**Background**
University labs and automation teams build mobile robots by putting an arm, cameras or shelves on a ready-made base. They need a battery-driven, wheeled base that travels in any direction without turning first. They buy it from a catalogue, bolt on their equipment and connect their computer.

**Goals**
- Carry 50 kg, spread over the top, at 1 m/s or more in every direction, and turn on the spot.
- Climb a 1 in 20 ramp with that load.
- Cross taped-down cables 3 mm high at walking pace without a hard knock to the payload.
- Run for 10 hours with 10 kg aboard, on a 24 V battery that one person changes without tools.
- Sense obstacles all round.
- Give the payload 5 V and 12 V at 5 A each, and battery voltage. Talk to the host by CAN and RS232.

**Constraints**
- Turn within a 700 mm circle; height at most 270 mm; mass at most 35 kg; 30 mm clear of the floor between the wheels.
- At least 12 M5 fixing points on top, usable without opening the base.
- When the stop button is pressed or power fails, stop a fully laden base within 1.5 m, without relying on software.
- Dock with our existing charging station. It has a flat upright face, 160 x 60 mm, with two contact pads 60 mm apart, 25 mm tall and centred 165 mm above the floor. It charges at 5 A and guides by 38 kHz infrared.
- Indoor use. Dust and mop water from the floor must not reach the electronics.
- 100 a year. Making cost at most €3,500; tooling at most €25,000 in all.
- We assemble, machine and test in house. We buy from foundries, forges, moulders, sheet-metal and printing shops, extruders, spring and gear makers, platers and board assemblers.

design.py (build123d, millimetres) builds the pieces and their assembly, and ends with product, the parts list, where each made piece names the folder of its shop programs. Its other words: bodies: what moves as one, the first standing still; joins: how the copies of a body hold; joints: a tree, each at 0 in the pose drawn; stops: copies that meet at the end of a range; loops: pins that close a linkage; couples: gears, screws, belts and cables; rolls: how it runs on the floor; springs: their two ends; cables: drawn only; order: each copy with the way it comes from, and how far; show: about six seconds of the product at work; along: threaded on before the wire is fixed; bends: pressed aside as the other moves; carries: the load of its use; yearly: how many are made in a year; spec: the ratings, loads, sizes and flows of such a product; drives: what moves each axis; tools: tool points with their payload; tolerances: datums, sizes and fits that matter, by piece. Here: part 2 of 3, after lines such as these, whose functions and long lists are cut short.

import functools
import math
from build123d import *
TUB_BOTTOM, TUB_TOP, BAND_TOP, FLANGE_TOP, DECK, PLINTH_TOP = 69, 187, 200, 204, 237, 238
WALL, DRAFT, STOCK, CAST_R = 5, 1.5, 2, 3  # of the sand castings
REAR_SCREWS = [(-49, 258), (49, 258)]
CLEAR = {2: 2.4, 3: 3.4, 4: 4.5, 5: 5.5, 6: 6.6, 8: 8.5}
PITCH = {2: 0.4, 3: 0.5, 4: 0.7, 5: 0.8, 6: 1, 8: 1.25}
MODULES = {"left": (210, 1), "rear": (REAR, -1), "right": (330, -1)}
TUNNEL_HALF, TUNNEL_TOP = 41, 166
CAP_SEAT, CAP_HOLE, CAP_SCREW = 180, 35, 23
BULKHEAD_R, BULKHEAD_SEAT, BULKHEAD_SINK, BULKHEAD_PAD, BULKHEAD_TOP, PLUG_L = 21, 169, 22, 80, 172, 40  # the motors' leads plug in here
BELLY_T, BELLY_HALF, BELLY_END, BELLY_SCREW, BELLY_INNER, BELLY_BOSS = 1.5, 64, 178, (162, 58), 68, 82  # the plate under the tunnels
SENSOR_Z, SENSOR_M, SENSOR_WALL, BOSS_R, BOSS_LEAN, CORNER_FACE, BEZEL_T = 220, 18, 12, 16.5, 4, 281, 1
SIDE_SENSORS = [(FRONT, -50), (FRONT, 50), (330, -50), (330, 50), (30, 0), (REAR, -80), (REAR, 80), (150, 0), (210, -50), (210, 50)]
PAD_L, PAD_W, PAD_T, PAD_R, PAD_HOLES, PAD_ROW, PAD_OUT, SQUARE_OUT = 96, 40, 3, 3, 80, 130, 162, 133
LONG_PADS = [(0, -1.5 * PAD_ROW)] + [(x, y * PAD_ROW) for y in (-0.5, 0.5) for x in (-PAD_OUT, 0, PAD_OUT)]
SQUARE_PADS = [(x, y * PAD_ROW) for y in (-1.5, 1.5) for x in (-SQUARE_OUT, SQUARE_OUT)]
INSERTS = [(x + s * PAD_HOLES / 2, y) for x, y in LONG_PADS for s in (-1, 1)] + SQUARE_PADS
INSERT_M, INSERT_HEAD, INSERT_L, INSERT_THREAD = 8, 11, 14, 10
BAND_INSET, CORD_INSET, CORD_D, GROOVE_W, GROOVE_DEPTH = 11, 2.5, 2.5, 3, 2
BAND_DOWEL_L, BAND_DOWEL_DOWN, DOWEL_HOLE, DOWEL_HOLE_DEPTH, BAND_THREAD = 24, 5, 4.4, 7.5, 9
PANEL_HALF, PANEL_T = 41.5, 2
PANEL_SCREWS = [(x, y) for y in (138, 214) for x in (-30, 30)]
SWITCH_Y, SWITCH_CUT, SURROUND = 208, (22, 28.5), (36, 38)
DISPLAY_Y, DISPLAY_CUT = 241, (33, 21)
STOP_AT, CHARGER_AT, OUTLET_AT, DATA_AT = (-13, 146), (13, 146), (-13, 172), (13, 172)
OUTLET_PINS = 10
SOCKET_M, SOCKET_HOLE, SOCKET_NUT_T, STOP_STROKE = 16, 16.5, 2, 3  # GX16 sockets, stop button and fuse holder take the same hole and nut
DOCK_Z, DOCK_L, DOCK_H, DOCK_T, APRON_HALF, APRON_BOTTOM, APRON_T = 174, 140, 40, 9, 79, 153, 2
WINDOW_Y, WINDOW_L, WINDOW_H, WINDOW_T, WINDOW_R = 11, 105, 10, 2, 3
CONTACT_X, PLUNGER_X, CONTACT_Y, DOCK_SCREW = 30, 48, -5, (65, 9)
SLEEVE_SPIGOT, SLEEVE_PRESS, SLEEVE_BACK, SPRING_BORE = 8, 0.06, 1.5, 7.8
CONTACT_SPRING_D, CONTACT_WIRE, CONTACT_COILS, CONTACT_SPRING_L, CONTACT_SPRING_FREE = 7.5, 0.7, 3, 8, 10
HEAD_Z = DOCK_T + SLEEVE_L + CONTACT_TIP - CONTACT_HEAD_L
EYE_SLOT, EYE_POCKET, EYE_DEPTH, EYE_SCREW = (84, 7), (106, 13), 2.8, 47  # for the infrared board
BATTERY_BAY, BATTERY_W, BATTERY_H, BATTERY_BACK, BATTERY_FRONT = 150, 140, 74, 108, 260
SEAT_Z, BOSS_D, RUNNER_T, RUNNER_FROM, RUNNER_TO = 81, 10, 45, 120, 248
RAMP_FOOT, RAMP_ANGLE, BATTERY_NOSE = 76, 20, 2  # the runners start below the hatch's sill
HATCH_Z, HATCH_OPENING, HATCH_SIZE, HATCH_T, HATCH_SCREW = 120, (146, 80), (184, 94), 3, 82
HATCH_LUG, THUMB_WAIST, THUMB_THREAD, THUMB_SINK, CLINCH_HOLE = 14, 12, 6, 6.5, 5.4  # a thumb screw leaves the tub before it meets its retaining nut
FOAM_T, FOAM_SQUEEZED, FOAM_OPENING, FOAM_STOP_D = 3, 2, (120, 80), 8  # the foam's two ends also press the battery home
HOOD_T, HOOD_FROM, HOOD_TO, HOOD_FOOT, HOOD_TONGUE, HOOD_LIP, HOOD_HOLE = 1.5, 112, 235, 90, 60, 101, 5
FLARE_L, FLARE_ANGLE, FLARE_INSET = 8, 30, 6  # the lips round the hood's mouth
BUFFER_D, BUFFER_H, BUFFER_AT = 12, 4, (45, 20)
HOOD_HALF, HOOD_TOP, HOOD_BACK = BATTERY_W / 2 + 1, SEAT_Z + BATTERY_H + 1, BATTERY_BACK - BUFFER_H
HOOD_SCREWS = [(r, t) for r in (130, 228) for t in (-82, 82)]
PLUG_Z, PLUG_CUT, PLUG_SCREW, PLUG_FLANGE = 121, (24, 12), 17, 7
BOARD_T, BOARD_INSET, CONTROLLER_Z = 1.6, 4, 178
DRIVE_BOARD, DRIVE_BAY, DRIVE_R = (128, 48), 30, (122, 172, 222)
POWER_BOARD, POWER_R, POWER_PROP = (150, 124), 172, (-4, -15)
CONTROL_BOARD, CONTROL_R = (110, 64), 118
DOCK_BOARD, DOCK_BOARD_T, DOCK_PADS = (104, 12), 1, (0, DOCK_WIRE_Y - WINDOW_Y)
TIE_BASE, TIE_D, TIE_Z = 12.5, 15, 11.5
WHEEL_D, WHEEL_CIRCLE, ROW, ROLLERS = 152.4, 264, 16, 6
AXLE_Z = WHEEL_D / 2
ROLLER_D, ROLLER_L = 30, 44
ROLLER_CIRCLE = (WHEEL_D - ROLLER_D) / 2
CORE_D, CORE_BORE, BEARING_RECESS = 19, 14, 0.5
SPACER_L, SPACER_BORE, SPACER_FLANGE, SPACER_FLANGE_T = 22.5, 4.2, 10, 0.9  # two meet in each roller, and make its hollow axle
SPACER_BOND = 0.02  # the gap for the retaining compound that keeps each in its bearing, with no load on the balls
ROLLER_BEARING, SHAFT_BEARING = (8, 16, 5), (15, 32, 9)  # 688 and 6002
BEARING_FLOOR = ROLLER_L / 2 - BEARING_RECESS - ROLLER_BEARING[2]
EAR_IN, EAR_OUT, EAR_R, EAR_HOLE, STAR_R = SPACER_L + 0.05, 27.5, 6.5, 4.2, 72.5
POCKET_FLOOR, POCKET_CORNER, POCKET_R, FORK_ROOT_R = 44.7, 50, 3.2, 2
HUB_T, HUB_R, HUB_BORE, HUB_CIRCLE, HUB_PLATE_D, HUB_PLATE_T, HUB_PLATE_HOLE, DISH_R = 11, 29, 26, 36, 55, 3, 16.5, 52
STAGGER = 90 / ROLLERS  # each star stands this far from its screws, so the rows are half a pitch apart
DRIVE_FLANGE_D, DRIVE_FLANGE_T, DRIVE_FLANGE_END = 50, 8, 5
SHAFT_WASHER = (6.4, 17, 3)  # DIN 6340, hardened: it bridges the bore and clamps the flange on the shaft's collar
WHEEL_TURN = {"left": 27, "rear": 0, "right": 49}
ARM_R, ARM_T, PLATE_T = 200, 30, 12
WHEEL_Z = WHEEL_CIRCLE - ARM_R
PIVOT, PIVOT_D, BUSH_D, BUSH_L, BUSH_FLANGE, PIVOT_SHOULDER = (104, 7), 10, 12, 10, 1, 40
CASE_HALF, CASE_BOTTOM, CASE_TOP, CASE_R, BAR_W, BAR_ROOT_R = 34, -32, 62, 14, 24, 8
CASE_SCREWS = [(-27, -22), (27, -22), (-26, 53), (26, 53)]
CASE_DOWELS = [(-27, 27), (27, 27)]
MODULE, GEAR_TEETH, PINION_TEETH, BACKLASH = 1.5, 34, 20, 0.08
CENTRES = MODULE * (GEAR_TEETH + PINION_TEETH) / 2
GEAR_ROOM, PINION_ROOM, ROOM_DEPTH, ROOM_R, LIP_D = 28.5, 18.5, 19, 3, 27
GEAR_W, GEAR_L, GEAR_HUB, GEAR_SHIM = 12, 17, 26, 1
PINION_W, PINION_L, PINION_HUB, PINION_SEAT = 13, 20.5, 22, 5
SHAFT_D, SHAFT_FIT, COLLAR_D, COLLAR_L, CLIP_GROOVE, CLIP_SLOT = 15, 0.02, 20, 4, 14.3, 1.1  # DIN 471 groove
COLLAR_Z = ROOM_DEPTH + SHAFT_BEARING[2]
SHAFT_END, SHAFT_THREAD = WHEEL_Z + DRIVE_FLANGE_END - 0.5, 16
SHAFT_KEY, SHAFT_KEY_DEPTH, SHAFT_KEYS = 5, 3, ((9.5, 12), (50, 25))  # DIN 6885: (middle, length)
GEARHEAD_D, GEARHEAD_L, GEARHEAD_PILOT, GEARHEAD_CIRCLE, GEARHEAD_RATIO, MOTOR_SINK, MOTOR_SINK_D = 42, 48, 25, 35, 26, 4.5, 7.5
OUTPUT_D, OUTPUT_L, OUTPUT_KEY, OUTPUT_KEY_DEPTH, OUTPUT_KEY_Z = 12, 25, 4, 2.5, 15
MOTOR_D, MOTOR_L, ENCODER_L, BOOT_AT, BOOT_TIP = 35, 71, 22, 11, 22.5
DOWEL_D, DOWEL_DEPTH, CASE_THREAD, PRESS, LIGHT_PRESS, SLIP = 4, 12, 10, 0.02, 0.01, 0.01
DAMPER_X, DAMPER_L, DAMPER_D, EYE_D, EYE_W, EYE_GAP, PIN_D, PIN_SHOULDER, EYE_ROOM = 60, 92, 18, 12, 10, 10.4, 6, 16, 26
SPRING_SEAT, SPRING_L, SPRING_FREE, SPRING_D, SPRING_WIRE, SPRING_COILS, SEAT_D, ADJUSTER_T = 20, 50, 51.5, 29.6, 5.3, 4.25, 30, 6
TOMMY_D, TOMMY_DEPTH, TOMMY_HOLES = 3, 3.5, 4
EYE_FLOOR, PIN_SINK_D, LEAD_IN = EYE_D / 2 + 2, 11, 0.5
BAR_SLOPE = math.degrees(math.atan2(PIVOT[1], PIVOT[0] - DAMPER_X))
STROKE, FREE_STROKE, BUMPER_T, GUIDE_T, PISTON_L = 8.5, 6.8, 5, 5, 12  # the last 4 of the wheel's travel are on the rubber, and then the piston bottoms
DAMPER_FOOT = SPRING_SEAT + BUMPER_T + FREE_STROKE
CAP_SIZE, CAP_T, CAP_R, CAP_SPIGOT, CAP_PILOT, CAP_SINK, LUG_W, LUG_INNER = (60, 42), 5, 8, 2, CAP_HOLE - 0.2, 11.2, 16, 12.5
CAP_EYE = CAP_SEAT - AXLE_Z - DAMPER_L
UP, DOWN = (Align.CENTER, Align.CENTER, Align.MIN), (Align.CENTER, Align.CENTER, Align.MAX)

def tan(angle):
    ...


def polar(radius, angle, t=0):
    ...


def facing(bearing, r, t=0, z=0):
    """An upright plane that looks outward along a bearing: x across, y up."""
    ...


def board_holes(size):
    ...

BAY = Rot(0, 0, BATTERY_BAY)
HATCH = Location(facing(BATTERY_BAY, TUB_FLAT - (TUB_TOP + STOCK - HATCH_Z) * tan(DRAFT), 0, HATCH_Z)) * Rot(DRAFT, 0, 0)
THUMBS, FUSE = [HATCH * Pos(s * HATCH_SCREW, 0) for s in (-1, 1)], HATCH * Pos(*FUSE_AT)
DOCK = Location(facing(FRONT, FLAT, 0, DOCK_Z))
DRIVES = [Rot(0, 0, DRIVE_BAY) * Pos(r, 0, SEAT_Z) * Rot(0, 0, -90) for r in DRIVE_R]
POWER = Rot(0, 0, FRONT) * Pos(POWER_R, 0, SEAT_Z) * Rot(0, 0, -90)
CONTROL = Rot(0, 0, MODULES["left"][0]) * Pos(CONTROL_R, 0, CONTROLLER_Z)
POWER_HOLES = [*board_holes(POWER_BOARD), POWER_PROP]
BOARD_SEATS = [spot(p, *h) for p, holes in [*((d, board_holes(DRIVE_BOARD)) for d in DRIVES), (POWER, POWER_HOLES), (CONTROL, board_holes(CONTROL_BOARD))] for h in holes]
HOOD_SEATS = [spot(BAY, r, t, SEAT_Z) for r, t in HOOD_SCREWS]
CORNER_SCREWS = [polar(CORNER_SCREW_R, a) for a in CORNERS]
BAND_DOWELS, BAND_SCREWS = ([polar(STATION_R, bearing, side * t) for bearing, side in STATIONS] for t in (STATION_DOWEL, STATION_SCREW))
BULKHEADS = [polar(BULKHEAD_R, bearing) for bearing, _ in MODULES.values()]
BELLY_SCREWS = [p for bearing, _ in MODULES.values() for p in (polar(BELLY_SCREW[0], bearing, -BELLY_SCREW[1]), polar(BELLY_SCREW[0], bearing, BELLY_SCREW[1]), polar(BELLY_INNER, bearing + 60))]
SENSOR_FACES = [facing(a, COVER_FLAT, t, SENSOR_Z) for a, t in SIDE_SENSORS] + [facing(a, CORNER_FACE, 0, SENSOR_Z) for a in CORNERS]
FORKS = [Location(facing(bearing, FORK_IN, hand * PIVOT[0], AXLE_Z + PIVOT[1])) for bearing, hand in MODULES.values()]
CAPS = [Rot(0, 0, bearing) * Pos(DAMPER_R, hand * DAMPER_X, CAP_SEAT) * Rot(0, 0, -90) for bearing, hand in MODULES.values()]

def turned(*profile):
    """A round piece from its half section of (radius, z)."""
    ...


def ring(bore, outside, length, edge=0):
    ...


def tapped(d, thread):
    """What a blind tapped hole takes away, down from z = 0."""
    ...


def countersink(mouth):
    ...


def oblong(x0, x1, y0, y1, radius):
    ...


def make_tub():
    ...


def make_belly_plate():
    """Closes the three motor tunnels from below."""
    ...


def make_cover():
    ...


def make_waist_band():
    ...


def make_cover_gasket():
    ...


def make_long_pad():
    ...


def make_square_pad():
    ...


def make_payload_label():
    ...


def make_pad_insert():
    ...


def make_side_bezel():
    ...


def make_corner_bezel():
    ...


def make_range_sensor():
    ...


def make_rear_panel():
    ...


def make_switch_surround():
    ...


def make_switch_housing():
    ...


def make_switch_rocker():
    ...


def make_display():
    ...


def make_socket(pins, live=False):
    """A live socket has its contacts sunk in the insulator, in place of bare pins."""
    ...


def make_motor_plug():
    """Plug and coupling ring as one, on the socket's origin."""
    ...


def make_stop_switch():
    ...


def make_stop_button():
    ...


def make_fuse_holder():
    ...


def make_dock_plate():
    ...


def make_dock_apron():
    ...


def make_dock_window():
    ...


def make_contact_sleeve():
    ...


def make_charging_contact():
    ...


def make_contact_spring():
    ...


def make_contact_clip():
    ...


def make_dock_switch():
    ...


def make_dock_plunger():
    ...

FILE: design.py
# ---------------------------------------------------------------- battery and boards

def make_battery():
    with BuildPart() as pack:
        with BuildSketch(Plane.YZ.offset(BATTERY_BACK)):
            with Locations((0, BATTERY_H / 2)):
                RectangleRounded(BATTERY_W, BATTERY_H, 5)
        extrude(amount=BATTERY_FRONT - BATTERY_BACK + 3)
        chamfer(pack.faces().sort_by(Axis.X)[0].edges(), BATTERY_NOSE)
        split(bisect_by=Plane(Pos(0, 0, -SEAT_Z) * BAY.inverse() * HATCH), keep=Keep.BOTTOM)
        with Locations((BATTERY_BACK, 0, PLUG_Z - SEAT_Z)):  # its half of the connector
            Box(18, PLUG_CUT[0] + 0.6, PLUG_CUT[1] + 0.6, mode=Mode.SUBTRACT)
        with Locations((BATTERY_FRONT, 0, BATTERY_H / 2 - 12), (BATTERY_FRONT, 0, BATTERY_H / 2 + 12)):  # finger grip
            Box(28, 70, 14, mode=Mode.SUBTRACT)
    return pack.part


def hood_flare(width):
    """A lip that runs on along x from the hood's inner face, and leans out toward +y."""
    t = HOOD_T
    with BuildPart() as lip:
        with BuildSketch():
            with BuildLine():
                bends = [CenterArc((0, 2 * t), radius, -90, FLARE_ANGLE) for radius in (t, 2 * t)]
                flats = [PolarLine(bend @ 1, FLARE_L, FLARE_ANGLE) for bend in bends]
                Line(bends[0] @ 0, bends[1] @ 0)
                Line(flats[0] @ 1, flats[1] @ 1)
            make_face()
        extrude(amount=width / 2, both=True)
    return lip.part


def make_battery_hood():
    t, half, top = HOOD_T, HOOD_HALF, HOOD_TOP - SEAT_Z
    with BuildPart() as hood:
        with BuildSketch(Plane.YZ.offset(HOOD_FROM)) as section:
            Polygon((0, top), (half, top), (half, 0), (HOOD_FOOT, 0), (HOOD_FOOT, t), (half + t, t), (half + t, top + t), (0, top + t), align=None)
            for corner, radius in (((half, top), t), ((half + t, top + t), 2 * t), ((half + t, t), t), ((half, 0), 2 * t)):
                fillet(section.vertices().sort_by_distance(corner)[0], radius)
            mirror(about=Plane.YZ)
        extrude(amount=HOOD_TO - HOOD_FROM, dir=(1, 0, 0))
        with BuildSketch(Plane.XZ) as tongue:
            low = HOOD_LIP - SEAT_Z
            Polygon((HOOD_FROM, top), (HOOD_FROM, top + t), (HOOD_BACK - t, top + t), (HOOD_BACK - t, low), (HOOD_BACK, low), (HOOD_BACK, top), align=None)
            for corner, radius in (((HOOD_BACK, top), t), ((HOOD_BACK - t, top + t), 2 * t)):
                fillet(tongue.vertices().sort_by_distance(corner)[0], radius)
        extrude(amount=HOOD_TONGUE, both=True)
        for y, z, turn, width in ((half, top / 2, 0, top), (0, top, 90, 2 * half), (-half, top / 2, 180, top)):
            with Locations(Location((HOOD_TO, y, z), (turn, 0, 0))):
                add(hood_flare(width - 2 * FLARE_INSET))
        with BuildSketch(Plane.YZ.offset(HOOD_BACK)):
            with Locations((0, PLUG_Z - SEAT_Z)):
                Rectangle(PLUG_CUT[0] + 0.4, PLUG_CUT[1] + 0.4)
                with Locations((-PLUG_SCREW, 0), (PLUG_SCREW, 0)):
                    Circle(CLEAR[3] / 2)
        extrude(amount=-t, mode=Mode.SUBTRACT)
        with Locations(*HOOD_SCREWS):
            Cylinder(HOOD_HOLE / 2, t, align=UP, mode=Mode.SUBTRACT)
    return hood.part


def make_battery_socket():
    with BuildPart() as socket:
        with BuildSketch():
            RectangleRounded(2 * PLUG_SCREW + 8, 16, 3)
            with Locations((-PLUG_SCREW, 0), (PLUG_SCREW, 0)):
                Circle(1.5, mode=Mode.SUBTRACT)
        extrude(amount=-PLUG_FLANGE)
        Box(*PLUG_CUT, 13, align=UP)
        chamfer(socket.faces().sort_by(Axis.Z)[-1].edges(), 1)
        with Locations((-6, 0, -PLUG_FLANGE), (6, 0, -PLUG_FLANGE)):
            Cylinder(2.2, 5, align=DOWN)
    return socket.part


def make_battery_buffer():
    return turned((0, 0), (BUFFER_D / 2, 0), (BUFFER_D / 2 - 1, -BUFFER_H), (0, -BUFFER_H))


def hatch_sheet(thickness, hole, opening=None):
    with BuildPart() as sheet:
        with BuildSketch():
            RectangleRounded(*HATCH_SIZE, 8)
            with Locations((-HATCH_SCREW, 0), (HATCH_SCREW, 0)):
                Circle(hole / 2, mode=Mode.SUBTRACT)
            if opening:
                RectangleRounded(*opening, 4, mode=Mode.SUBTRACT)
        extrude(amount=thickness)
    return sheet.part


def make_battery_hatch():
    return hatch_sheet(HATCH_T, CLINCH_HOLE)


def make_hatch_seal():
    return hatch_sheet(FOAM_T, FOAM_STOP_D, FOAM_OPENING)


def bare_board(size, holes, d=3.2, thickness=BOARD_T):
    with BuildPart() as board:
        with BuildSketch():
            RectangleRounded(*size, 3)
            with Locations(*holes):
                Circle(d / 2, mode=Mode.SUBTRACT)
        extrude(amount=thickness)
    return board.part


def make_servo_drive_board():
    return bare_board(DRIVE_BOARD, board_holes(DRIVE_BOARD))


def make_power_board():
    return bare_board(POWER_BOARD, POWER_HOLES)


def make_controller_board():
    return bare_board(CONTROL_BOARD, board_holes(CONTROL_BOARD))


def make_dock_board():
    return bare_board(DOCK_BOARD, [(-EYE_SCREW, 0), (EYE_SCREW, 0)], 2.2, DOCK_BOARD_T)


def make_cable_tie():
    """A stick-on mount with its tie; the bundle runs along x."""
    with BuildPart() as tie:
        Box(TIE_BASE, TIE_BASE, TIE_Z - TIE_D / 2 - 0.5, align=UP)
        with BuildSketch(Plane.YZ):
            with Locations((0, TIE_Z)):
                Circle(TIE_D / 2 + 1)
                Circle(TIE_D / 2, mode=Mode.SUBTRACT)
        extrude(amount=1.25, both=True)
    return tie.part


# ---------------------------------------------------------------- omni wheel

def roller_pocket(stock=0):
    """The room for the roller that lies on +x."""
    side, radius = EAR_IN - stock, POCKET_R
    with BuildSketch() as pocket:
        with BuildLine():
            ThreePointArc((POCKET_CORNER - 2.3 + stock, -side), (POCKET_FLOOR + stock, 0), (POCKET_CORNER - 2.3 + stock, side))
            Polyline((POCKET_CORNER - 2.3 + stock, side), (WHEEL_D / 2 + 5, side), (WHEEL_D / 2 + 5, -side), (POCKET_CORNER - 2.3 + stock, -side))
        make_face()
        fillet(pocket.vertices().group_by(Axis.X)[0], radius)
    return pocket.sketch


@functools.cache
def star_casting():
    face, back = ROW + EAR_R, ROW - EAR_R
    with BuildSketch() as fork:
        root = EAR_OUT * 2
        Polygon((root, 0), (root + 40, -40 * tan(30)), (root + 40, 40 * tan(30)), align=None)
        fillet(fork.vertices().sort_by(Axis.X)[0], FORK_ROOT_R)
    with BuildPart() as star:
        with BuildSketch(Plane.XZ) as section:
            with BuildLine():
                Polyline((STAR_R - EAR_R, back), (DISH_R + 2, back), (HUB_R + 3, 1), (HUB_R, -1), (HUB_BORE / 2 - 1, -1), (HUB_BORE / 2 - 1, HUB_T + 1.5), (HUB_R + 5, HUB_T + 1.5), (DISH_R, face), (STAR_R - EAR_R, face))
                ThreePointArc((STAR_R - EAR_R, face), (STAR_R, ROW), (STAR_R - EAR_R, back))
            make_face()
            for corner, radius in (((DISH_R, face), 20), ((DISH_R + 2, back), 20), ((HUB_R + 5, HUB_T + 1.5), 12)):
                fillet(section.vertices().sort_by_distance(corner)[0], radius)
        revolve(axis=Axis.Z)
        with BuildSketch():
            with PolarLocations(0, ROLLERS):
                add(roller_pocket(0.8))
            with PolarLocations(0, ROLLERS, 180 / ROLLERS):
                add(fork.sketch)
        extrude(amount=2 * ROW, mode=Mode.SUBTRACT)
    return star.part


AXLES = [Rot(0, 0, k * 360 / ROLLERS) * Pos(ROLLER_CIRCLE, 0, ROW) * Rot(-90, 0, 0) for k in range(ROLLERS)]
STAR_HOLES = [polar(HUB_CIRCLE / 2, k * 60 - STAGGER) for k in range(6)]


def make_wheel_star():
    with BuildPart() as star:
        add(star_casting())
        Cylinder(HUB_R + 5, 2, align=DOWN, mode=Mode.SUBTRACT)
        with Locations((0, 0, HUB_T)):
            Cylinder(HUB_R, ROW, align=UP, mode=Mode.SUBTRACT)
        add(turned((0, 0), (HUB_BORE / 2 + 0.5, 0), (HUB_BORE / 2, 0.5), (HUB_BORE / 2, HUB_T), (0, HUB_T)), mode=Mode.SUBTRACT)
        with BuildSketch():
            with PolarLocations(0, ROLLERS):
                add(roller_pocket())
        extrude(amount=2 * ROW, mode=Mode.SUBTRACT)
        with Locations(*STAR_HOLES):
            Cylinder(CLEAR[5] / 2, HUB_T, align=UP, mode=Mode.SUBTRACT)
        with Locations(*AXLES):  # each axle screw passes one ear and threads into the other
            Cylinder(EAR_HOLE / 2, EAR_OUT, align=UP, mode=Mode.SUBTRACT)
            Cylinder(2, EAR_OUT + 1, align=DOWN, mode=Mode.SUBTRACT)
    return star.part


def make_roller_tread():
    half = ROLLER_L / 2
    end = math.sqrt(AXLE_Z**2 - half**2) - ROLLER_CIRCLE
    with BuildPart() as tread:
        with BuildSketch(Plane.XZ) as section:
            with BuildLine():
                ThreePointArc((end, -half), (ROLLER_D / 2, 0), (end, half))
                Polyline((end, half), (CORE_D / 2, half), (CORE_D / 2, -half), (end, -half))
            make_face()
            fillet(section.vertices().group_by(Axis.X)[-1], 1)
        revolve(axis=Axis.Z)
    return tread.part


def core_seat():
    half, seat = ROLLER_L / 2, (ROLLER_BEARING[1] - LIGHT_PRESS) / 2
    return [(CORE_BORE / 2, BEARING_FLOOR), (seat, BEARING_FLOOR), (seat, half - 0.3), (seat + 0.3, half)]


def make_roller_core():
    """Knurled outside, so that the tread keys to it."""
    end = [*core_seat(), (CORE_D / 2, ROLLER_L / 2)]
    return turned(*end, *[(r, -z) for r, z in reversed(end)])


def spacer_profile():
    """From the roller's middle: a relieved tip, the bearing's seat, and the flange between bearing and ear."""
    a, b, flange = (ROLLER_BEARING[0] - SPACER_BOND) / 2, SPACER_FLANGE / 2, SPACER_L - SPACER_FLANGE_T
    return [(a - 0.5, 0), (a - 0.1, 0.4), (a - 0.1, BEARING_FLOOR - 2), (a, BEARING_FLOOR - 1), (a, flange), (b, flange), (b, SPACER_L - 0.4), (b - 0.4, SPACER_L)]


def make_roller_spacer():
    return turned((SPACER_BORE / 2, 0), *spacer_profile(), (SPACER_BORE / 2, SPACER_L))


def make_hub_plate():
    with BuildPart() as plate:
        with BuildSketch():
            Circle(HUB_PLATE_D / 2)
            Circle(HUB_PLATE_HOLE / 2, mode=Mode.SUBTRACT)
            with PolarLocations(HUB_CIRCLE / 2, 6):
                Circle(CLEAR[5] / 2, mode=Mode.SUBTRACT)
        extrude(amount=HUB_PLATE_T)
    return plate.part


def keyway(bore, width, length):
    """A hub's keyway on +x, to DIN 6885."""
    with BuildPart() as slot:
        Box(keyway_top(bore, width), width, 3 * length, align=(Align.MIN, Align.CENTER, Align.CENTER))
    return slot.part


def keyway_top(bore, width):
    return bore / 2 + {4: 1.8, 5: 2.3}[width]


DRIVE_FLANGE_BACK = COLLAR_Z + COLLAR_L - WHEEL_Z


def flange_profile():
    b, c, back, rear, end = HUB_BORE / 2 - 0.02, DRIVE_FLANGE_D / 2, DRIVE_FLANGE_BACK, -HUB_T - DRIVE_FLANGE_T, DRIVE_FLANGE_END
    return [(b - 0.5, back), (b, back + 0.5), (b, rear), (c - 0.5, rear), (c, rear + 0.5), (c, -HUB_T - 0.5), (c - 0.5, -HUB_T), (b, -HUB_T), (b, end - 0.5), (b - 0.5, end)]


def make_drive_flange():
    a, back = SHAFT_D / 2, DRIVE_FLANGE_BACK
    with BuildPart() as flange:
        add(turned((a + 0.5, back), *flange_profile(), (a, DRIVE_FLANGE_END), (a, back + 0.5)))
        add(keyway(SHAFT_D, SHAFT_KEY, -back), mode=Mode.SUBTRACT)
        with Locations((0, 0, -HUB_T)):
            with PolarLocations(HUB_CIRCLE / 2, 6):
                Cylinder(2.5, DRIVE_FLANGE_T, align=DOWN, mode=Mode.SUBTRACT)
    return flange.part


# ---------------------------------------------------------------- swing arm and gearing

def case_plan():
    return oblong(-CASE_HALF, CASE_HALF, CASE_BOTTOM, CASE_TOP, CASE_R)


def arm_plan():
    """The gear case, and a bar that tapers from it to the pivot's boss."""
    boss, heel = BAR_W / 2, (CASE_HALF - CASE_R, CASE_BOTTOM + CASE_R)
    run, rise = PIVOT[0] - heel[0], PIVOT[1] - heel[1]
    under = math.degrees(math.atan2(rise, run) - math.acos((CASE_R - boss) / math.hypot(run, rise)))
    over = BAR_SLOPE + 90
    on = lambda centre, radius, angle: tuple(c + v for c, v in zip(centre, polar(radius, angle)))
    crook = (CASE_HALF, on(PIVOT, boss, over)[1] - (on(PIVOT, boss, over)[0] - CASE_HALF) * tan(over - 90))
    square = [(CASE_HALF, CASE_TOP), (-CASE_HALF, CASE_TOP), (-CASE_HALF, CASE_BOTTOM)]
    with BuildSketch() as plan:
        with BuildLine():
            Polyline(on(PIVOT, boss, over), crook, *square, on(heel, CASE_R, -90))
            RadiusArc(on(heel, CASE_R, -90), on(heel, CASE_R, under), -CASE_R)
            Line(on(heel, CASE_R, under), on(PIVOT, boss, under))
            ThreePointArc(on(PIVOT, boss, under), on(PIVOT, boss, 0), on(PIVOT, boss, over))
        make_face()
        for corner in (crook, *square):
            fillet(plan.vertices().sort_by_distance(corner)[0], BAR_ROOT_R if corner == crook else CASE_R)
    return plan.sketch


def gear_room():
    """Two round rooms for gear and pinion, with a rounded waist."""
    big, small = GEAR_ROOM + ROOM_R, PINION_ROOM + ROOM_R
    y = (big**2 - small**2 + CENTRES**2) / (2 * CENTRES)
    x = math.sqrt(big**2 - y**2)
    low, high = (x * GEAR_ROOM / big, y * GEAR_ROOM / big), (x * PINION_ROOM / small, CENTRES + (y - CENTRES) * PINION_ROOM / small)
    with BuildSketch() as room:
        with BuildLine():
            ThreePointArc((-low[0], low[1]), (0, -GEAR_ROOM), low)
            RadiusArc(low, high, ROOM_R)
            ThreePointArc(high, (0, CENTRES + PINION_ROOM), (-high[0], high[1]))
            RadiusArc((-high[0], high[1]), (-low[0], low[1]), ROOM_R)
        make_face()
    return room.sketch


def bearing_seat(depth, fit):
    """A bore with a lead-in for the shaft's bearing, and the lip behind it, up from z = 0."""
    a = (SHAFT_BEARING[1] + fit) / 2
    return turned((0, 0), (a + 0.5, 0), (a, 0.5), (a, depth), (LIP_D / 2, depth), (LIP_D / 2, depth + 4), (0, depth + 4))


def make_left_swing_arm():
    with BuildPart() as arm:
        extrude(arm_plan(), amount=ARM_T, dir=(0, 0, 1))
        extrude(gear_room(), amount=ROOM_DEPTH, dir=(0, 0, 1), mode=Mode.SUBTRACT)
        with Locations((0, 0, ROOM_DEPTH)):
            add(bearing_seat(SHAFT_BEARING[2], -PRESS), mode=Mode.SUBTRACT)
        with Locations(PIVOT):
            Cylinder(BUSH_D / 2, ARM_T, align=UP, mode=Mode.SUBTRACT)
        with Locations(*[Location((x, y, 0), (180, 0, 0)) for x, y in CASE_SCREWS]):
            add(tapped(4, CASE_THREAD), mode=Mode.SUBTRACT)
        with Locations(*CASE_DOWELS):
            a, b = (DOWEL_D - PRESS) / 2, DOWEL_D / 2 - 0.1
            add(turned((0, 0), (a, 0), (a, DOWEL_DEPTH), (b, DOWEL_DEPTH), (b, DOWEL_DEPTH + 1), (0, DOWEL_DEPTH + 1 + b / tan(59))), mode=Mode.SUBTRACT)
        with BuildSketch(Plane.XZ.offset(EYE_FLOOR)):  # pocket for the damper's eye
            with Locations((DAMPER_X, ARM_T / 2)):
                SlotOverall(EYE_ROOM, EYE_GAP)
        extrude(amount=-2 * BAR_W, mode=Mode.SUBTRACT)
        chamfer(arm.faces().sort_by_distance((DAMPER_X, BAR_W, 2))[0].inner_wires()[0].edges(), LEAD_IN)
        with Locations((DAMPER_X, 0)):
            Cylinder(2.5, ARM_T / 2, align=UP, mode=Mode.SUBTRACT)
        with Locations((DAMPER_X, 0, ARM_T)):
            CounterBoreHole((PIN_D + 0.03) / 2, PIN_SINK_D / 2, ARM_T - PIN_FACE, ARM_T / 2)
        with Locations((DAMPER_X, 0, PIN_FACE)):
            add(countersink(PIN_D + 2 * LEAD_IN), mode=Mode.SUBTRACT)
    return arm.part


PIN_SEAT = (ARM_T - EYE_GAP) / 2
PIN_FACE = PIN_SEAT + PIN_SHOULDER - 0.2


def make_right_swing_arm():
    with BuildPart() as arm:
        add(make_left_swing_arm())
        mirror(about=Plane.YZ, mode=Mode.REPLACE)
    return arm.part


MOTOR_SCREWS = [(x, y + CENTRES) for x, y in (polar(GEARHEAD_CIRCLE / 2, 45 + 90 * k) for k in range(4))]
PLATE_SEAT = SHAFT_BEARING[2] + 0.3


def make_motor_plate():
    with BuildPart() as plate:
        extrude(case_plan(), amount=-PLATE_T)
        add(bearing_seat(PLATE_SEAT, SLIP), rotation=(180, 0, 0), mode=Mode.SUBTRACT)  # the bearing floats, and the plate draws off by hand
        with Locations((0, CENTRES)):
            Hole(GEARHEAD_PILOT / 2)
        with Locations(*MOTOR_SCREWS):
            CounterBoreHole(CLEAR[4] / 2, MOTOR_SINK_D / 2, MOTOR_SINK)
        with Locations(*CASE_SCREWS):
            Hole(CLEAR[4] / 2)
        with Locations(*CASE_DOWELS):
            Hole((DOWEL_D + 0.03) / 2)
    return plate.part


def spur(teeth):
    """Involute teeth of 20 degrees, one of them on +x, with the root that the hob leaves."""
    pitch = MODULE * teeth / 2
    base, tip, root = pitch * math.cos(math.radians(20)), pitch + MODULE, pitch - 1.25 * MODULE
    involute = lambda r: math.degrees(math.sqrt((r / base) ** 2 - 1) - math.acos(base / r))
    half = lambda r: math.degrees((math.pi * MODULE / 2 - BACKLASH) / (2 * pitch)) + involute(pitch) - involute(max(r, base))
    start = root + 0.55 * MODULE
    foot = half(start) + math.degrees(0.33 * MODULE / root)
    flank = [(root, foot), (root + 0.14 * MODULE, half(start) + math.degrees(0.09 * MODULE / root))] + [(r, half(r)) for r in (start + (tip - start) * k / 4 for k in range(5))]
    with BuildSketch() as gear:
        with BuildLine():
            for a in (k * 360 / teeth for k in range(teeth)):
                Spline(*[polar(r, a - w) for r, w in flank])
                ThreePointArc(polar(tip, a - half(tip)), polar(tip, a), polar(tip, a + half(tip)))
                Spline(*[polar(r, a + w) for r, w in reversed(flank)])
                ThreePointArc(polar(root, a + foot), polar(root, a + 180 / teeth), polar(root, a + 360 / teeth - foot))
        make_face()
    return gear.sketch


def keyed_gear(teeth, width, length, hub, bore, key):
    with BuildPart() as gear:
        extrude(spur(teeth), amount=width, dir=(0, 0, 1))
        add(turned((0, 0), (hub / 2, 0), (hub / 2, length - 0.5), (hub / 2 - 0.5, length), (0, length)))
        add(turned((0, 0), (bore / 2, 0), (bore / 2, length - 0.5), (bore / 2 + 0.5, length), (0, length)), mode=Mode.SUBTRACT)
        add(keyway(bore, key, length), mode=Mode.SUBTRACT)
    return gear.part


def make_wheel_gear():
    return keyed_gear(GEAR_TEETH, GEAR_W, GEAR_L, GEAR_HUB, SHAFT_D, SHAFT_KEY)


def make_pinion():
    return keyed_gear(PINION_TEETH, PINION_W, PINION_L, PINION_HUB, OUTPUT_D, OUTPUT_KEY)


def key_seat(width, length):
    """A keyway with round ends, on its floor."""
    with BuildPart() as seat:
        with BuildSketch():
            SlotOverall(length, width)
        extrude(amount=width)
    return seat.part


def parallel_key(width, length):
    with BuildPart() as key:
        add(key_seat(width, length))
        chamfer(key.faces().sort_by(Axis.Z)[0].edges() + key.faces().sort_by(Axis.Z)[-1].edges(), 0.2)
    return key.part


def on_shaft(d, depth, z):
    """The floor of a keyway that faces +x."""
    return Location((d / 2 - depth, 0, z), (0, 90, 0))


def shaft_profile(stock=0):
    """The inner bearing's seat is the smaller, so that the outer bearing and the gear pass over it."""
    inner, a, fit, b, clip = SHAFT_D / 2 + stock, (SHAFT_D + LIGHT_PRESS) / 2 + stock, (SHAFT_D - SHAFT_FIT) / 2, COLLAR_D / 2, -SHAFT_BEARING[2]
    return [(inner - 0.5, -PLATE_T), (inner, 0.5 - PLATE_T), (inner, clip - CLIP_SLOT), (CLIP_GROOVE / 2, clip - CLIP_SLOT), (CLIP_GROOVE / 2, clip), (inner, clip), (inner, 0), (fit, 1), (fit, ROOM_DEPTH - 1), (a, ROOM_DEPTH),
            (a, COLLAR_Z), (b, COLLAR_Z), (b, COLLAR_Z + COLLAR_L), (fit, COLLAR_Z + COLLAR_L), (fit, SHAFT_END - 0.5), (fit - 0.5, SHAFT_END)]


def make_wheel_shaft():
    with BuildPart() as shaft:
        add(turned((0, -PLATE_T), *shaft_profile(), (0, SHAFT_END)))
        with Locations((0, 0, SHAFT_END)):
            add(tapped(6, SHAFT_THREAD), mode=Mode.SUBTRACT)
        for z, length in SHAFT_KEYS:
            with Locations(on_shaft(SHAFT_D, SHAFT_KEY_DEPTH, z)):
                add(key_seat(SHAFT_KEY, length), mode=Mode.SUBTRACT)
    return shaft.part


def make_gearhead():
    a, pilot = GEARHEAD_D / 2, GEARHEAD_PILOT / 2 - 0.01
    with BuildPart() as case:
        add(turned((0, -10), (7.55, -10), (7.55, 2), (pilot - 0.3, 2), (pilot, 1.7), (pilot, 0), (a - 0.5, 0), (a, -0.5), (a, -14), (a - 0.3, -14.3), (a, -14.6), (a, 2 - GEARHEAD_L), (a - 2, -GEARHEAD_L), (0, -GEARHEAD_L)))
        with PolarLocations(GEARHEAD_CIRCLE / 2, 4, 45):
            Cylinder(2, 10, align=DOWN, mode=Mode.SUBTRACT)
    return case.part


def make_gearhead_shaft():
    a = OUTPUT_D / 2 - 0.01
    with BuildPart() as shaft:
        add(turned((0, -9.9), (7.5, -9.9), (7.5, PINION_SEAT), (a, PINION_SEAT), (a, OUTPUT_L - 0.5), (a - 0.5, OUTPUT_L), (2, OUTPUT_L), (2, OUTPUT_L - 10), (0, OUTPUT_L - 10)))
        with Locations(on_shaft(OUTPUT_D, OUTPUT_KEY_DEPTH, OUTPUT_KEY_Z)):
            add(key_seat(OUTPUT_KEY, 16), mode=Mode.SUBTRACT)
    return shaft.part


def make_servo_motor():
    a = MOTOR_D / 2
    return turned((0, 0), (a, 0), (a, 10 - MOTOR_L), (a - 0.4, 9.6 - MOTOR_L), (a - 0.4, -MOTOR_L), (0, -MOTOR_L))


def make_encoder():
    """Its sealed cap also covers the brush terminals, and grips the one lead in a boot."""
    with BuildPart() as encoder:
        Cylinder(MOTOR_D / 2, ENCODER_L, align=DOWN)
        fillet(encoder.faces().sort_by(Axis.Z)[0].edges(), 2)
        with BuildSketch(Plane.XZ):
            with Locations((0, -BOOT_AT)):
                Circle(5.5)
        extrude(amount=BOOT_TIP)
    return encoder.part


def make_pivot_bush():
    a, b = PIVOT_D / 2 + 0.025, BUSH_D / 2 + 0.02  # sold oversize for an H7 bore
    return turned((a, BUSH_FLANGE - 0.5), (a + 0.5, BUSH_FLANGE), (8.5, BUSH_FLANGE), (9, BUSH_FLANGE - 0.5), (9, 0), (b, 0), (b, BUSH_FLANGE + 0.8 - BUSH_L), (b - 0.3, BUSH_FLANGE - BUSH_L), (a + 0.3, BUSH_FLANGE - BUSH_L), (a, BUSH_FLANGE + 0.3 - BUSH_L))


# ---------------------------------------------------------------- damper

def damper_eye(neck):
    a, b, half = PIN_D / 2 + 0.025, EYE_D / 2, EYE_W / 2
    side = [(a, half - LEAD_IN), (a + LEAD_IN, half), (b - 1, half), (b, half - 1)]
    with BuildPart() as eye:
        add(turned(*side, *[(r, -z) for r, z in reversed(side)]), rotation=(90, 0, 0))
        with BuildSketch(Plane.XY.offset(math.copysign(a + 1, neck))):
            Rectangle(8, EYE_W - 3)
        extrude(amount=neck - math.copysign(a + 1, neck))
    return eye.part


def make_damper_rod():
    piston = DAMPER_FOOT + GUIDE_T
    with BuildPart() as rod:
        add(damper_eye(SPRING_SEAT - 3))
        add(turned((0, SPRING_SEAT - 3), (SEAT_D / 2 - 1, SPRING_SEAT - 3), (SEAT_D / 2, SPRING_SEAT - 2), (SEAT_D / 2, SPRING_SEAT), (3, SPRING_SEAT), (3, piston), (6.2, piston), (6.2, piston + PISTON_L), (0, piston + PISTON_L)))
    return rod.part


def make_damper_body():
    a, top, guide = DAMPER_D / 2, DAMPER_L - 10, DAMPER_FOOT + GUIDE_T
    end = guide + PISTON_L + STROKE
    with BuildPart() as body:
        add(turned((3.04, DAMPER_FOOT), (a - 0.7, DAMPER_FOOT), (a - 0.7, 57), (a, 58), (a, top - 0.6), (a - 0.6, top), (0, top), (0, end), (6.25, end), (6.25, guide), (3.04, guide)))
        with Locations((0, 0, DAMPER_L)):
            add(damper_eye(-10))
    return body.part


def make_bump_rubber():
    return ring(6, 15, BUMPER_T, 1)


def make_suspension_spring():
    """Both ends are ground square, to stand on the flat seat and collar."""
    return ring(SPRING_D - 2 * SPRING_WIRE, SPRING_D, SPRING_L)


TOMMIES = [Location(facing(k * 360 / TOMMY_HOLES, SEAT_D / 2, 0, ADJUSTER_T / 2)) for k in range(TOMMY_HOLES)]


def make_spring_collar():
    """M18 x 1, so that it passes the damper's eye. One sets the preload and a second locks it, each turned by a pin spanner."""
    with BuildPart() as collar:
        add(ring(DAMPER_D, SEAT_D, ADJUSTER_T, 0.5))
        with Locations(*TOMMIES):
            add(turned((0, 0), (TOMMY_D / 2, 0), (TOMMY_D / 2, -TOMMY_DEPTH), (0, -TOMMY_DEPTH - TOMMY_D / 2 / tan(59))), mode=Mode.SUBTRACT)
    return collar.part


def cap_lugs():
    return [oblong(-LUG_W / 2, LUG_W / 2, y0, y1, 1) for y0, y1 in ((-LUG_INNER, -EYE_GAP / 2), (EYE_GAP / 2, PIN_FACE - ARM_T / 2))]


def make_damper_cap():
    with BuildPart() as cap:
        with BuildSketch():
            RectangleRounded(*CAP_SIZE, CAP_R)
        extrude(amount=CAP_T)
        Cylinder(CAP_PILOT / 2, CAP_SPIGOT, align=DOWN)
        for lug in cap_lugs():
            extrude(lug, amount=-CAP_EYE - LUG_W / 2)
        with Locations(Location((0, 0, -CAP_EYE), (-90, 0, 0))):
            Cylinder((PIN_D + 0.03) / 2, LUG_INNER, align=UP, mode=Mode.SUBTRACT)
            Cylinder(2.5, LUG_INNER, align=DOWN, mode=Mode.SUBTRACT)
            with Locations((0, 0, PIN_FACE - ARM_T / 2)):
                add(countersink(PIN_D + 2 * LEAD_IN), mode=Mode.SUBTRACT)
        with Locations((-CAP_SCREW, 0, CAP_T), (CAP_SCREW, 0, CAP_T)):
            CounterSinkHole(CLEAR[5] / 2, CAP_SINK / 2, CAP_T, 90)
    return cap.part


# ---------------------------------------------------------------- standard parts
# Threads and knurls are drawn plain, a cross recess as a socket, and a sealed ball bearing as its two rings

def socket_head(profile, top, key, depth):
    with BuildPart() as screw:
        add(turned(*profile))
        with BuildSketch(Plane.XY.offset(top)):
            RegularPolygon(key / 2, 6, major_radius=False)
        extrude(amount=-depth, mode=Mode.SUBTRACT)
    return screw.part


def shank(d, length):
    return [(d / 2, 0.12 * d - length), (0.38 * d, -length), (0, -length)]


def cap_screw(d, length):
    head, key = {3: (5.5, 2.5), 4: (7, 3), 5: (8.5, 4), 6: (10, 5)}[d]
    return socket_head([(0, d), (0.45 * head, d), (head / 2, 0.9 * d), (head / 2, 0), (d / 2, 0), *shank(d, length)], d, key, 0.55 * d)


def button_screw(d, length):
    a, k = 0.95 * d, 0.55 * d
    return socket_head([(0, k), (0.42 * a, k), (0.9 * a, 0.4 * k), (a, 0.15 * k), (a, 0), (d / 2, 0), *shank(d, length)], k, 0.63 * d, 0.6 * k)


def countersunk_screw(d, length):
    return socket_head([(0, 0), (1.12 * d, 0), (d / 2, -0.62 * d), *shank(d, length)], 0, 0.6 * d, 0.45 * d)


def shoulder_screw(d, length):
    m, thread, neck, neck_l, head, k, key = {6: (5, 9.5, 3.86, 2.4, 10, 4.5, 3), 10: (8, 13, 6.25, 2.8, 16, 7, 5)}[d]
    a = d / 2 - 0.01
    return socket_head([(0, length + k), (0.46 * head, length + k), (head / 2, length + 0.9 * k), (head / 2, length), (a, length), (a, 0.2), (a - 0.2, 0), (neck / 2, 0), (neck / 2, -neck_l), (m / 2, -neck_l), *shank(m, thread)], length + k, key, 0.55 * k)


def make_thumb_screw():
    return turned((0, 3.5), (7.5, 3.5), (8, 3), (8, 0.5), (7.5, 0), (1.5, 0), (1.5, 0.5 - THUMB_WAIST), (2, -THUMB_WAIST), *shank(4, THUMB_WAIST + THUMB_THREAD))


def nut(d, flats, height):
    with BuildPart() as piece:
        with BuildSketch():
            RegularPolygon(flats / 2, 6, major_radius=False)
            Circle(d / 2, mode=Mode.SUBTRACT)
        extrude(amount=height)
    return piece.part


def make_clinch_nut():
    return turned((2, -0.9), (CLINCH_HOLE / 2, -0.9), (CLINCH_HOLE / 2, 0), (3.95, 0), (3.95, FOAM_SQUEEZED), (2, FOAM_SQUEEZED))


def bearing_rings(size):
    bore, outside, width = size
    split_d = bore + 0.32 * (outside - bore)
    return ring(bore, split_d, width), ring(split_d + 0.1, outside, width, 0.3)


def make_circlip():
    inner = CLIP_GROOVE / 2
    with BuildPart() as clip:
        with BuildSketch():
            with Locations((0, 0.45)):
                Circle(inner + 1.75)
            with Locations((0, -inner - 1.2)):
                Rectangle(10, 4.4)
            Circle(inner + 3.6, mode=Mode.INTERSECT)
            Circle(inner, mode=Mode.SUBTRACT)
            with Locations((0, -inner)):
                Rectangle(3.3, 10, mode=Mode.SUBTRACT)
            with Locations((-3.35, -8.4), (3.35, -8.4)):
                Circle(0.85, mode=Mode.SUBTRACT)
        extrude(amount=1)
    return clip.part


def dowel(length):
    return turned((0, 0), (1.6, 0), (2, 0.4), (2, length - 0.4), (1.6, length), (0, length))


# ---------------------------------------------------------------- places

HANDS = [hand for _, hand in MODULES.values()]

ARMS = [Location(facing(bearing, ARM_R, 0, AXLE_Z)) for bearing, _ in MODULES.values()]
SHAFTS = [arm * Rot(0, 0, WHEEL_TURN[side]) for arm, side in zip(ARMS, MODULES)]
WHEELS = [shaft * Pos(0, 0, WHEEL_Z) for shaft in SHAFTS]
STARS = [wheel * Rot(flip, 0, 0) * Rot(0, 0, STAGGER) for wheel in WHEELS for flip in (180, 0)]
ROLLER_PLACES = [star * axle for star in STARS for axle in AXLES]
ROLLER_ENDS = [roller * Rot(flip, 0, 0) for roller in ROLLER_PLACES for flip in (180, 0)]
MOTORS = [arm * Pos(0, CENTRES, -PLATE_T) for arm in ARMS]
OUTPUTS = [motor * Rot(0, 0, 270 - (0.5 - (90 - WHEEL_TURN[side]) * GEAR_TEETH / 360) * 360 / PINION_TEETH) for motor, side in zip(MOTORS, MODULES)]
PIVOTS = [arm * Pos(hand * PIVOT[0], PIVOT[1]) for arm, hand in zip(ARMS, HANDS)]
DAMPERS = [arm * Pos(hand * DAMPER_X, 0, ARM_T / 2) * Rot(-90, 0, 0) for arm, hand in zip(ARMS, HANDS)]
SHAFT_BEARINGS = [arm * Pos(0, 0, z) for arm in ARMS for z in (ROOM_DEPTH, -SHAFT_BEARING[2])]
SENSORS = [Location(face) for face in SENSOR_FACES]
PANEL = Pos(0, 0, BAND_TOP)
SWITCH = PANEL * Pos(0, SWITCH_Y, PANEL_T + BEZEL_T)
SOCKET = Location(facing(BATTERY_BAY, HOOD_BACK - HOOD_T, 0, PLUG_Z))
CONTACTS = [DOCK * Pos(s * CONTACT_X, CONTACT_Y) for s in (-1, 1)]
PLUNGERS = [DOCK * Pos(s * PLUNGER_X, CONTACT_Y, DOCK_T) for s in (-1, 1)]
EYE = DOCK * Pos(0, WINDOW_Y, EYE_DEPTH - DOCK_BOARD_T)
TIES = [Pos(*polar(r, bearing), TUNNEL_TOP + WALL) * Rot(0, 0, heading) for r, bearing, heading in ((88, 90, 270), (52, 210, 300), (130, 330, 60), (185, 210, 300))]
FLIP = Rot(180, 0, 0)
STOP = PANEL * Pos(*STOP_AT, PANEL_T)
MOTOR_SOCKETS = [Pos(x, y, BULKHEAD_SEAT) * FLIP for x, y in BULKHEADS]
NUT_SEATS = [*(PANEL * Pos(*at, PANEL_T) for at in (CHARGER_AT, OUTLET_AT, DATA_AT)), STOP * FLIP * Pos(0, 0, PANEL_T), FUSE * FLIP * Pos(0, 0, WALL), *(s * Pos(0, 0, BULKHEAD_SEAT - TUNNEL_TOP) for s in MOTOR_SOCKETS)]


def copies(piece, places):
    return [place * piece for place in places]


if __name__ == "__main__":
    roller_inner, roller_outer = bearing_rings(ROLLER_BEARING)
    shaft_inner, shaft_outer = bearing_rings(SHAFT_BEARING)
    assembly = Compound(children=[
        Location() * make_tub(),  # Tub-1
        Pos(0, 0, TUB_BOTTOM - BELLY_T) * make_belly_plate(),  # Belly plate-1
        *copies(button_screw(4, 8), [Pos(x, y, TUB_BOTTOM - BELLY_T) * FLIP for x, y in BELLY_SCREWS]),  # Belly screw, thread lock
        Location() * make_waist_band(),  # Waist band-1
        *copies(dowel(BAND_DOWEL_L), [Pos(x, y, TUB_TOP - BAND_DOWEL_DOWN) for x, y in BAND_DOWELS]),  # Band dowel
        *copies(cap_screw(4, 20), [Pos(x, y, BAND_TOP) for x, y in BAND_SCREWS]),  # Band screw, thread lock
        Pos(0, 0, BAND_TOP - GROOVE_DEPTH + CORD_D / 2) * make_cover_gasket(),  # Cover gasket-1
        Location() * make_cover(),  # Cover-1
        *copies(cap_screw(5, 30), [Pos(x, y, FLANGE_TOP) for x, y in CORNER_SCREWS]),  # Cover screw
        *copies(cap_screw(5, 16), [Pos(x, y, FLANGE_TOP) for x, y in REAR_SCREWS]),  # Rear cover screw
        *copies(make_long_pad(), [Pos(x, y, PLINTH_TOP) for x, y in LONG_PADS]),  # Long pad
        *copies(make_square_pad(), [Pos(x, y, PLINTH_TOP) for x, y in SQUARE_PADS]),  # Square pad
        *copies(make_pad_insert(), [Pos(x, y, PLINTH_TOP + PAD_T) for x, y in INSERTS]),  # Pad insert
        *copies(nut(INSERT_M, 13, 4), [Pos(x, y, DECK - WALL - 4) for x, y in INSERTS]),  # Insert nut, thread lock
        Pos(0, 0, DECK) * make_payload_label(),  # Payload label-1
        *copies(make_side_bezel(), SENSORS[:len(SIDE_SENSORS)]),  # Side bezel
        *copies(make_corner_bezel(), SENSORS[len(SIDE_SENSORS):]),  # Corner bezel
        *copies(make_range_sensor(), [s * Pos(0, 0, BEZEL_T) for s in SENSORS]),  # Ultrasonic sensor
        PANEL * make_rear_panel(),  # Rear panel-1
        *copies(button_screw(3, 8), [PANEL * Pos(x, y, PANEL_T) for x, y in PANEL_SCREWS]),  # Panel screw, thread lock
        PANEL * Pos(0, SWITCH_Y, PANEL_T) * make_switch_surround(),  # Switch surround-1
        SWITCH * make_switch_housing(),  # Main switch-1
        SWITCH * Pos(0, 0, 1.1) * Rot(-8, 0, 0) * make_switch_rocker(),  # Main switch rocker-1
        PANEL * Pos(0, DISPLAY_Y, PANEL_T) * make_display(),  # Display-1
        STOP * make_stop_switch(),  # Emergency stop switch-1
        STOP * make_stop_button(),  # Emergency stop button-1
        FUSE * make_fuse_holder(),  # Fuse holder-1
        PANEL * Pos(*CHARGER_AT) * make_socket(2),  # Charger socket-1
        PANEL * Pos(*OUTLET_AT) * make_socket(OUTLET_PINS, live=True),  # Power outlet socket-1
        PANEL * Pos(*DATA_AT) * make_socket(7),  # Data socket-1
        *copies(make_socket(8), MOTOR_SOCKETS),  # Motor socket
        *copies(make_motor_plug(), MOTOR_SOCKETS),  # Motor plug
        *copies(nut(SOCKET_M, 18, SOCKET_NUT_T), NUT_SEATS),  # Socket nut
        DOCK * Pos(0, 0, -APRON_T) * make_dock_apron(),  # Dock apron-1
        DOCK * make_dock_plate(),  # Dock plate-1
        DOCK * Pos(0, WINDOW_Y, DOCK_T - WINDOW_T) * make_dock_window(),  # Dock window-1
        *copies(cap_screw(4, 16), [DOCK * Pos(s * DOCK_SCREW[0], DOCK_SCREW[1], DOCK_T) for s in (-1, 1)]),  # Dock screw
        *copies(make_contact_sleeve(), CONTACTS),  # Contact sleeve
        *copies(make_charging_contact(), CONTACTS),  # Charging contact
        *copies(make_contact_spring(), [c * Pos(0, 0, HEAD_Z - CONTACT_SPRING_L) for c in CONTACTS]),  # Contact spring
        *copies(make_contact_clip(), [c * Pos(0, 0, -SLEEVE_BACK) * FLIP for c in CONTACTS]),  # Contact clip
        *copies(make_dock_switch(), PLUNGERS),  # Dock switch
        *copies(make_dock_plunger(), PLUNGERS),  # Dock switch plunger
        EYE * make_dock_board(),  # Dock board-1
        *copies(socket_head([(0, 1.6), (1.2, 1.6), (2, 0.7), (2, 0), (1, 0), *shank(2, 4)], 1.6, 1.3, 1), [EYE * Pos(s * EYE_SCREW, 0) * FLIP for s in (-1, 1)]),  # Dock board screw
        BAY * Pos(0, 0, SEAT_Z) * make_battery(),  # Battery-1
        BAY * Pos(0, 0, SEAT_Z) * make_battery_hood(),  # Battery hood-1
        *copies(ring(4.3, 9, 0.8), [Pos(x, y, z + HOOD_T) for x, y, z in HOOD_SEATS]),  # Hood washer
        *copies(cap_screw(4, 8), [Pos(x, y, z + HOOD_T + 0.8) for x, y, z in HOOD_SEATS]),  # Hood screw, thread lock
        SOCKET * make_battery_socket(),  # Battery socket-1
        *copies(button_screw(3, 8), [SOCKET * Pos(s * PLUG_SCREW, 0, HOOD_T) for s in (-1, 1)]),  # Socket screw
        *copies(make_battery_buffer(), [SOCKET * Pos(s * BUFFER_AT[0], BUFFER_AT[1], HOOD_T) * FLIP for s in (-1, 1)]),  # Battery buffer
        HATCH * make_hatch_seal(),  # Hatch seal-1
        *copies(make_clinch_nut(), [t * Pos(0, 0, FOAM_SQUEEZED) * FLIP for t in THUMBS]),  # Hatch clinch nut
        HATCH * Pos(0, 0, FOAM_SQUEEZED) * make_battery_hatch(),  # Battery hatch-1
        *copies(make_thumb_screw(), [t * Pos(0, 0, FOAM_SQUEEZED + HATCH_T) for t in THUMBS]),  # Thumb screw
        *copies(make_servo_drive_board(), DRIVES),  # Servo drive board
        POWER * make_power_board(),  # Power board-1
        CONTROL * make_controller_board(),  # Controller board-1
        *copies(button_screw(3, 6), [Pos(x, y, z + BOARD_T) for x, y, z in BOARD_SEATS]),  # Board screw, thread lock
        *copies(make_cable_tie(), TIES),  # Cable tie
        ARMS[0] * make_left_swing_arm(),  # Left swing arm-1
        *copies(make_right_swing_arm(), ARMS[1:]),  # Right swing arm
        *copies(make_pivot_bush(), [p * end for p in PIVOTS for end in (FLIP, Pos(0, 0, ARM_T))]),  # Pivot bush
        *copies(shoulder_screw(PIVOT_D, PIVOT_SHOULDER), FORKS),  # Pivot screw, thread lock
        *copies(make_motor_plate(), ARMS),  # Motor plate
        *copies(dowel(20), [arm * Pos(x, y, -8) for arm in ARMS for x, y in CASE_DOWELS]),  # Dowel
        *copies(cap_screw(4, 20), [arm * Pos(x, y, -PLATE_T) * FLIP for arm in ARMS for x, y in CASE_SCREWS]),  # Case screw, thread lock
        *copies(make_gearhead(), MOTORS),  # Gearhead
        *copies(make_gearhead_shaft(), OUTPUTS),  # Gearhead shaft
        *copies(make_servo_motor(), [m * Pos(0, 0, -GEARHEAD_L) for m in MOTORS]),  # Servo motor
        *copies(make_encoder(), [m * Pos(0, 0, -GEARHEAD_L - MOTOR_L) for m in MOTORS]),  # Encoder
        *copies(cap_screw(4, 16), [arm * Pos(x, y, -MOTOR_SINK) for arm in ARMS for x, y in MOTOR_SCREWS]),  # Motor screw, thread lock
        *copies(parallel_key(OUTPUT_KEY, 16), [o * on_shaft(OUTPUT_D, OUTPUT_KEY_DEPTH, OUTPUT_KEY_Z) for o in OUTPUTS]),  # Pinion key
        *copies(make_pinion(), [o * Pos(0, 0, PINION_SEAT + PINION_L) * FLIP for o in OUTPUTS]),  # Pinion
        *copies(ring(4.3, 16, 1.2), [o * Pos(0, 0, PINION_SEAT + PINION_L) for o in OUTPUTS]),  # Pinion washer
        *copies(button_screw(4, 10), [o * Pos(0, 0, PINION_SEAT + PINION_L + 1.2) for o in OUTPUTS]),  # Pinion screw, thread lock
        *copies(shaft_outer, SHAFT_BEARINGS),  # Shaft bearing outer ring
        *copies(shaft_inner, SHAFT_BEARINGS),  # Shaft bearing inner ring
        *copies(make_wheel_shaft(), SHAFTS),  # Wheel shaft
        *copies(parallel_key(SHAFT_KEY, SHAFT_KEYS[0][1]), [s * on_shaft(SHAFT_D, SHAFT_KEY_DEPTH, SHAFT_KEYS[0][0]) for s in SHAFTS]),  # Gear key
        *copies(parallel_key(SHAFT_KEY, SHAFT_KEYS[1][1]), [s * on_shaft(SHAFT_D, SHAFT_KEY_DEPTH, SHAFT_KEYS[1][0]) for s in SHAFTS]),  # Flange key
        *copies(ring(SHAFT_D + 0.1, 21, GEAR_SHIM), [s * Pos(0, 0, z) for s in SHAFTS for z in (GEAR_SHIM + GEAR_L, 0)]),  # Gear shim
        *copies(make_wheel_gear(), [s * Pos(0, 0, GEAR_SHIM) for s in SHAFTS]),  # Wheel gear
        *copies(make_circlip(), [s * Pos(0, 0, -SHAFT_BEARING[2] - 1) for s in SHAFTS]),  # Circlip
        *copies(make_drive_flange(), WHEELS),  # Drive flange
        *copies(ring(*SHAFT_WASHER), [w * Pos(0, 0, DRIVE_FLANGE_END) for w in WHEELS]),  # Shaft washer
        *copies(cap_screw(6, 16), [w * Pos(0, 0, DRIVE_FLANGE_END + SHAFT_WASHER[2]) for w in WHEELS]),  # Shaft screw, thread lock
        *copies(make_wheel_star(), STARS),  # Wheel star
        *copies(make_hub_plate(), [w * Pos(0, 0, HUB_T) for w in WHEELS]),  # Hub plate
        *copies(cap_screw(5, 35), [w * Pos(*polar(HUB_CIRCLE / 2, 60 + 120 * k), HUB_T + HUB_PLATE_T) for w in WHEELS for k in range(3)]),  # Wheel screw, thread lock
        *copies(make_roller_tread(), ROLLER_PLACES),  # Roller tread
        *copies(make_roller_core(), ROLLER_PLACES),  # Roller core
        *copies(roller_outer, [e * Pos(0, 0, BEARING_FLOOR) for e in ROLLER_ENDS]),  # Roller bearing outer ring
        *copies(roller_inner, [e * Pos(0, 0, BEARING_FLOOR) for e in ROLLER_ENDS]),  # Roller bearing inner ring
        *copies(make_roller_spacer(), ROLLER_ENDS),  # Roller spacer
        *copies(cap_screw(4, 55), [r * Pos(0, 0, EAR_OUT) for r in ROLLER_PLACES]),  # Roller axle screw, thread lock
        *copies(make_damper_body(), DAMPERS),  # Damper body
        *copies(make_damper_rod(), DAMPERS),  # Damper rod
        *copies(make_bump_rubber(), [d * Pos(0, 0, SPRING_SEAT) for d in DAMPERS]),  # Bump rubber
        *copies(make_suspension_spring(), [d * Pos(0, 0, SPRING_SEAT) for d in DAMPERS]),  # Suspension spring
        *copies(make_spring_collar(), [d * Pos(0, 0, SPRING_SEAT + SPRING_L + z) for d in DAMPERS for z in (0, ADJUSTER_T)]),  # Spring collar
        *copies(make_damper_cap(), CAPS),  # Damper cap
        *copies(countersunk_screw(5, 16), [c * Pos(s * CAP_SCREW, 0, CAP_T) for c in CAPS for s in (-1, 1)]),  # Cap screw, thread lock
        *copies(shoulder_screw(PIN_D, PIN_SHOULDER), [arm * Pos(hand * DAMPER_X, y, PIN_SEAT) for arm, hand in zip(ARMS, HANDS) for y in (DAMPER_L, 0)]),  # Damper screw, thread lock
    ])


# ---------------------------------------------------------------- product

BLUE, BRIGHT = "#0c9be8 paint", "aluminium"
GEARMOTOR = "coreless DC servo motor 35 mm, 24 V, 90 W, 7000 rpm, with planetary gearbox 42 mm 26:1 and 500-line encoder, IP65, one lead"
DAMPER = "hydraulic shock absorber M18 x 1, 92 mm between eyes, 8.5 mm stroke, with bump rubber"
ROCKER = "rocker switch KCD4, 31 x 25, cut-out 28.5 x 22, 2-pole, solder lugs, 16 A"
PLUNGER = "sealed plunger switch M12 x 1 with rubber boot, 4 mm stroke, 24 V 0.5 A"
STOP_BUTTON = "emergency stop button 16 mm, short body, 22 mm head, push-pull, 1 NC, 24 V 1 A"


def made(name, material, finish, **more):
    return {name: {"folder": name.lower().replace(" ", "_"), "material": material, "finish": finish, **more}}


def bought(name, sold_as, material=None, finish=None, grams=None, **more):
    return {name: {"bought": sold_as, **{k: v for k, v in dict(material=material, finish=finish, grams=grams).items() if v}, **more}}


def thread(male, d, start, end, pitch=None, at=(0, 0)):
    return {"male": male, "d": d, "pitch": pitch or PITCH[d], "from": [*at, start], "to": [*at, end]}


def one(name, k=0):
    return f"{name}-{k + 1}"


def some(name, count, group=0):
    """The copies of a piece that belong to one of several like groups."""
    return [one(name, group * count + k) for k in range(count)]


pieces = {
    **made("Tub", "aluminium A356", BLUE), **made("Cover", "aluminium A356", BLUE), **made("Waist band", "aluminium A356", BRIGHT),
    **made("Long pad", "aluminium 5052-H32", BRIGHT), **made("Square pad", "aluminium 5052-H32", BRIGHT),
    **made("Side bezel", "aluminium 5052-H32", BRIGHT), **made("Corner bezel", "aluminium 5052-H32", BRIGHT),
    **made("Rear panel", "aluminium 5052-H32", BRIGHT), **made("Switch surround", "aluminium 5052-H32", BRIGHT),
    **made("Dock plate", "aluminium 6061-T6", BRIGHT), **made("Dock apron", "aluminium 5052-H32", BRIGHT), **made("Dock window", "acrylic", "#3c0a10 plastic"),
    **made("Contact sleeve", "acetal (POM)", "white plastic"), **made("Charging contact", "brass C360", "nickel"),
    **made("Battery hood", "aluminium 5052-H32", BRIGHT), **made("Battery hatch", "aluminium 5052-H32", BLUE), **made("Hatch seal", "foam", "black rubber"),
    **made("Servo drive board", "FR4", "green"), **made("Power board", "FR4", "green"), **made("Controller board", "FR4", "green"), **made("Dock board", "FR4", "green"),
    **made("Left swing arm", "aluminium 6061-T6", "#2a2c30 anodised aluminium"), **made("Right swing arm", "aluminium 6061-T6", "#2a2c30 anodised aluminium"),
    **made("Motor plate", "aluminium 6061-T6", "#2a2c30 anodised aluminium"), **made("Damper cap", "aluminium 6061-T6", BRIGHT),
    **made("Pinion", "alloy steel 42CrMo4", "steel"), **made("Wheel gear", "alloy steel 42CrMo4", "steel"),
    **made("Wheel shaft", "steel C45", "blackened steel"), **made("Drive flange", "steel C45", "blackened steel"),
    **made("Wheel star", "aluminium A356", "#77777a aluminium"), **made("Hub plate", "aluminium 5052-H32", BRIGHT),
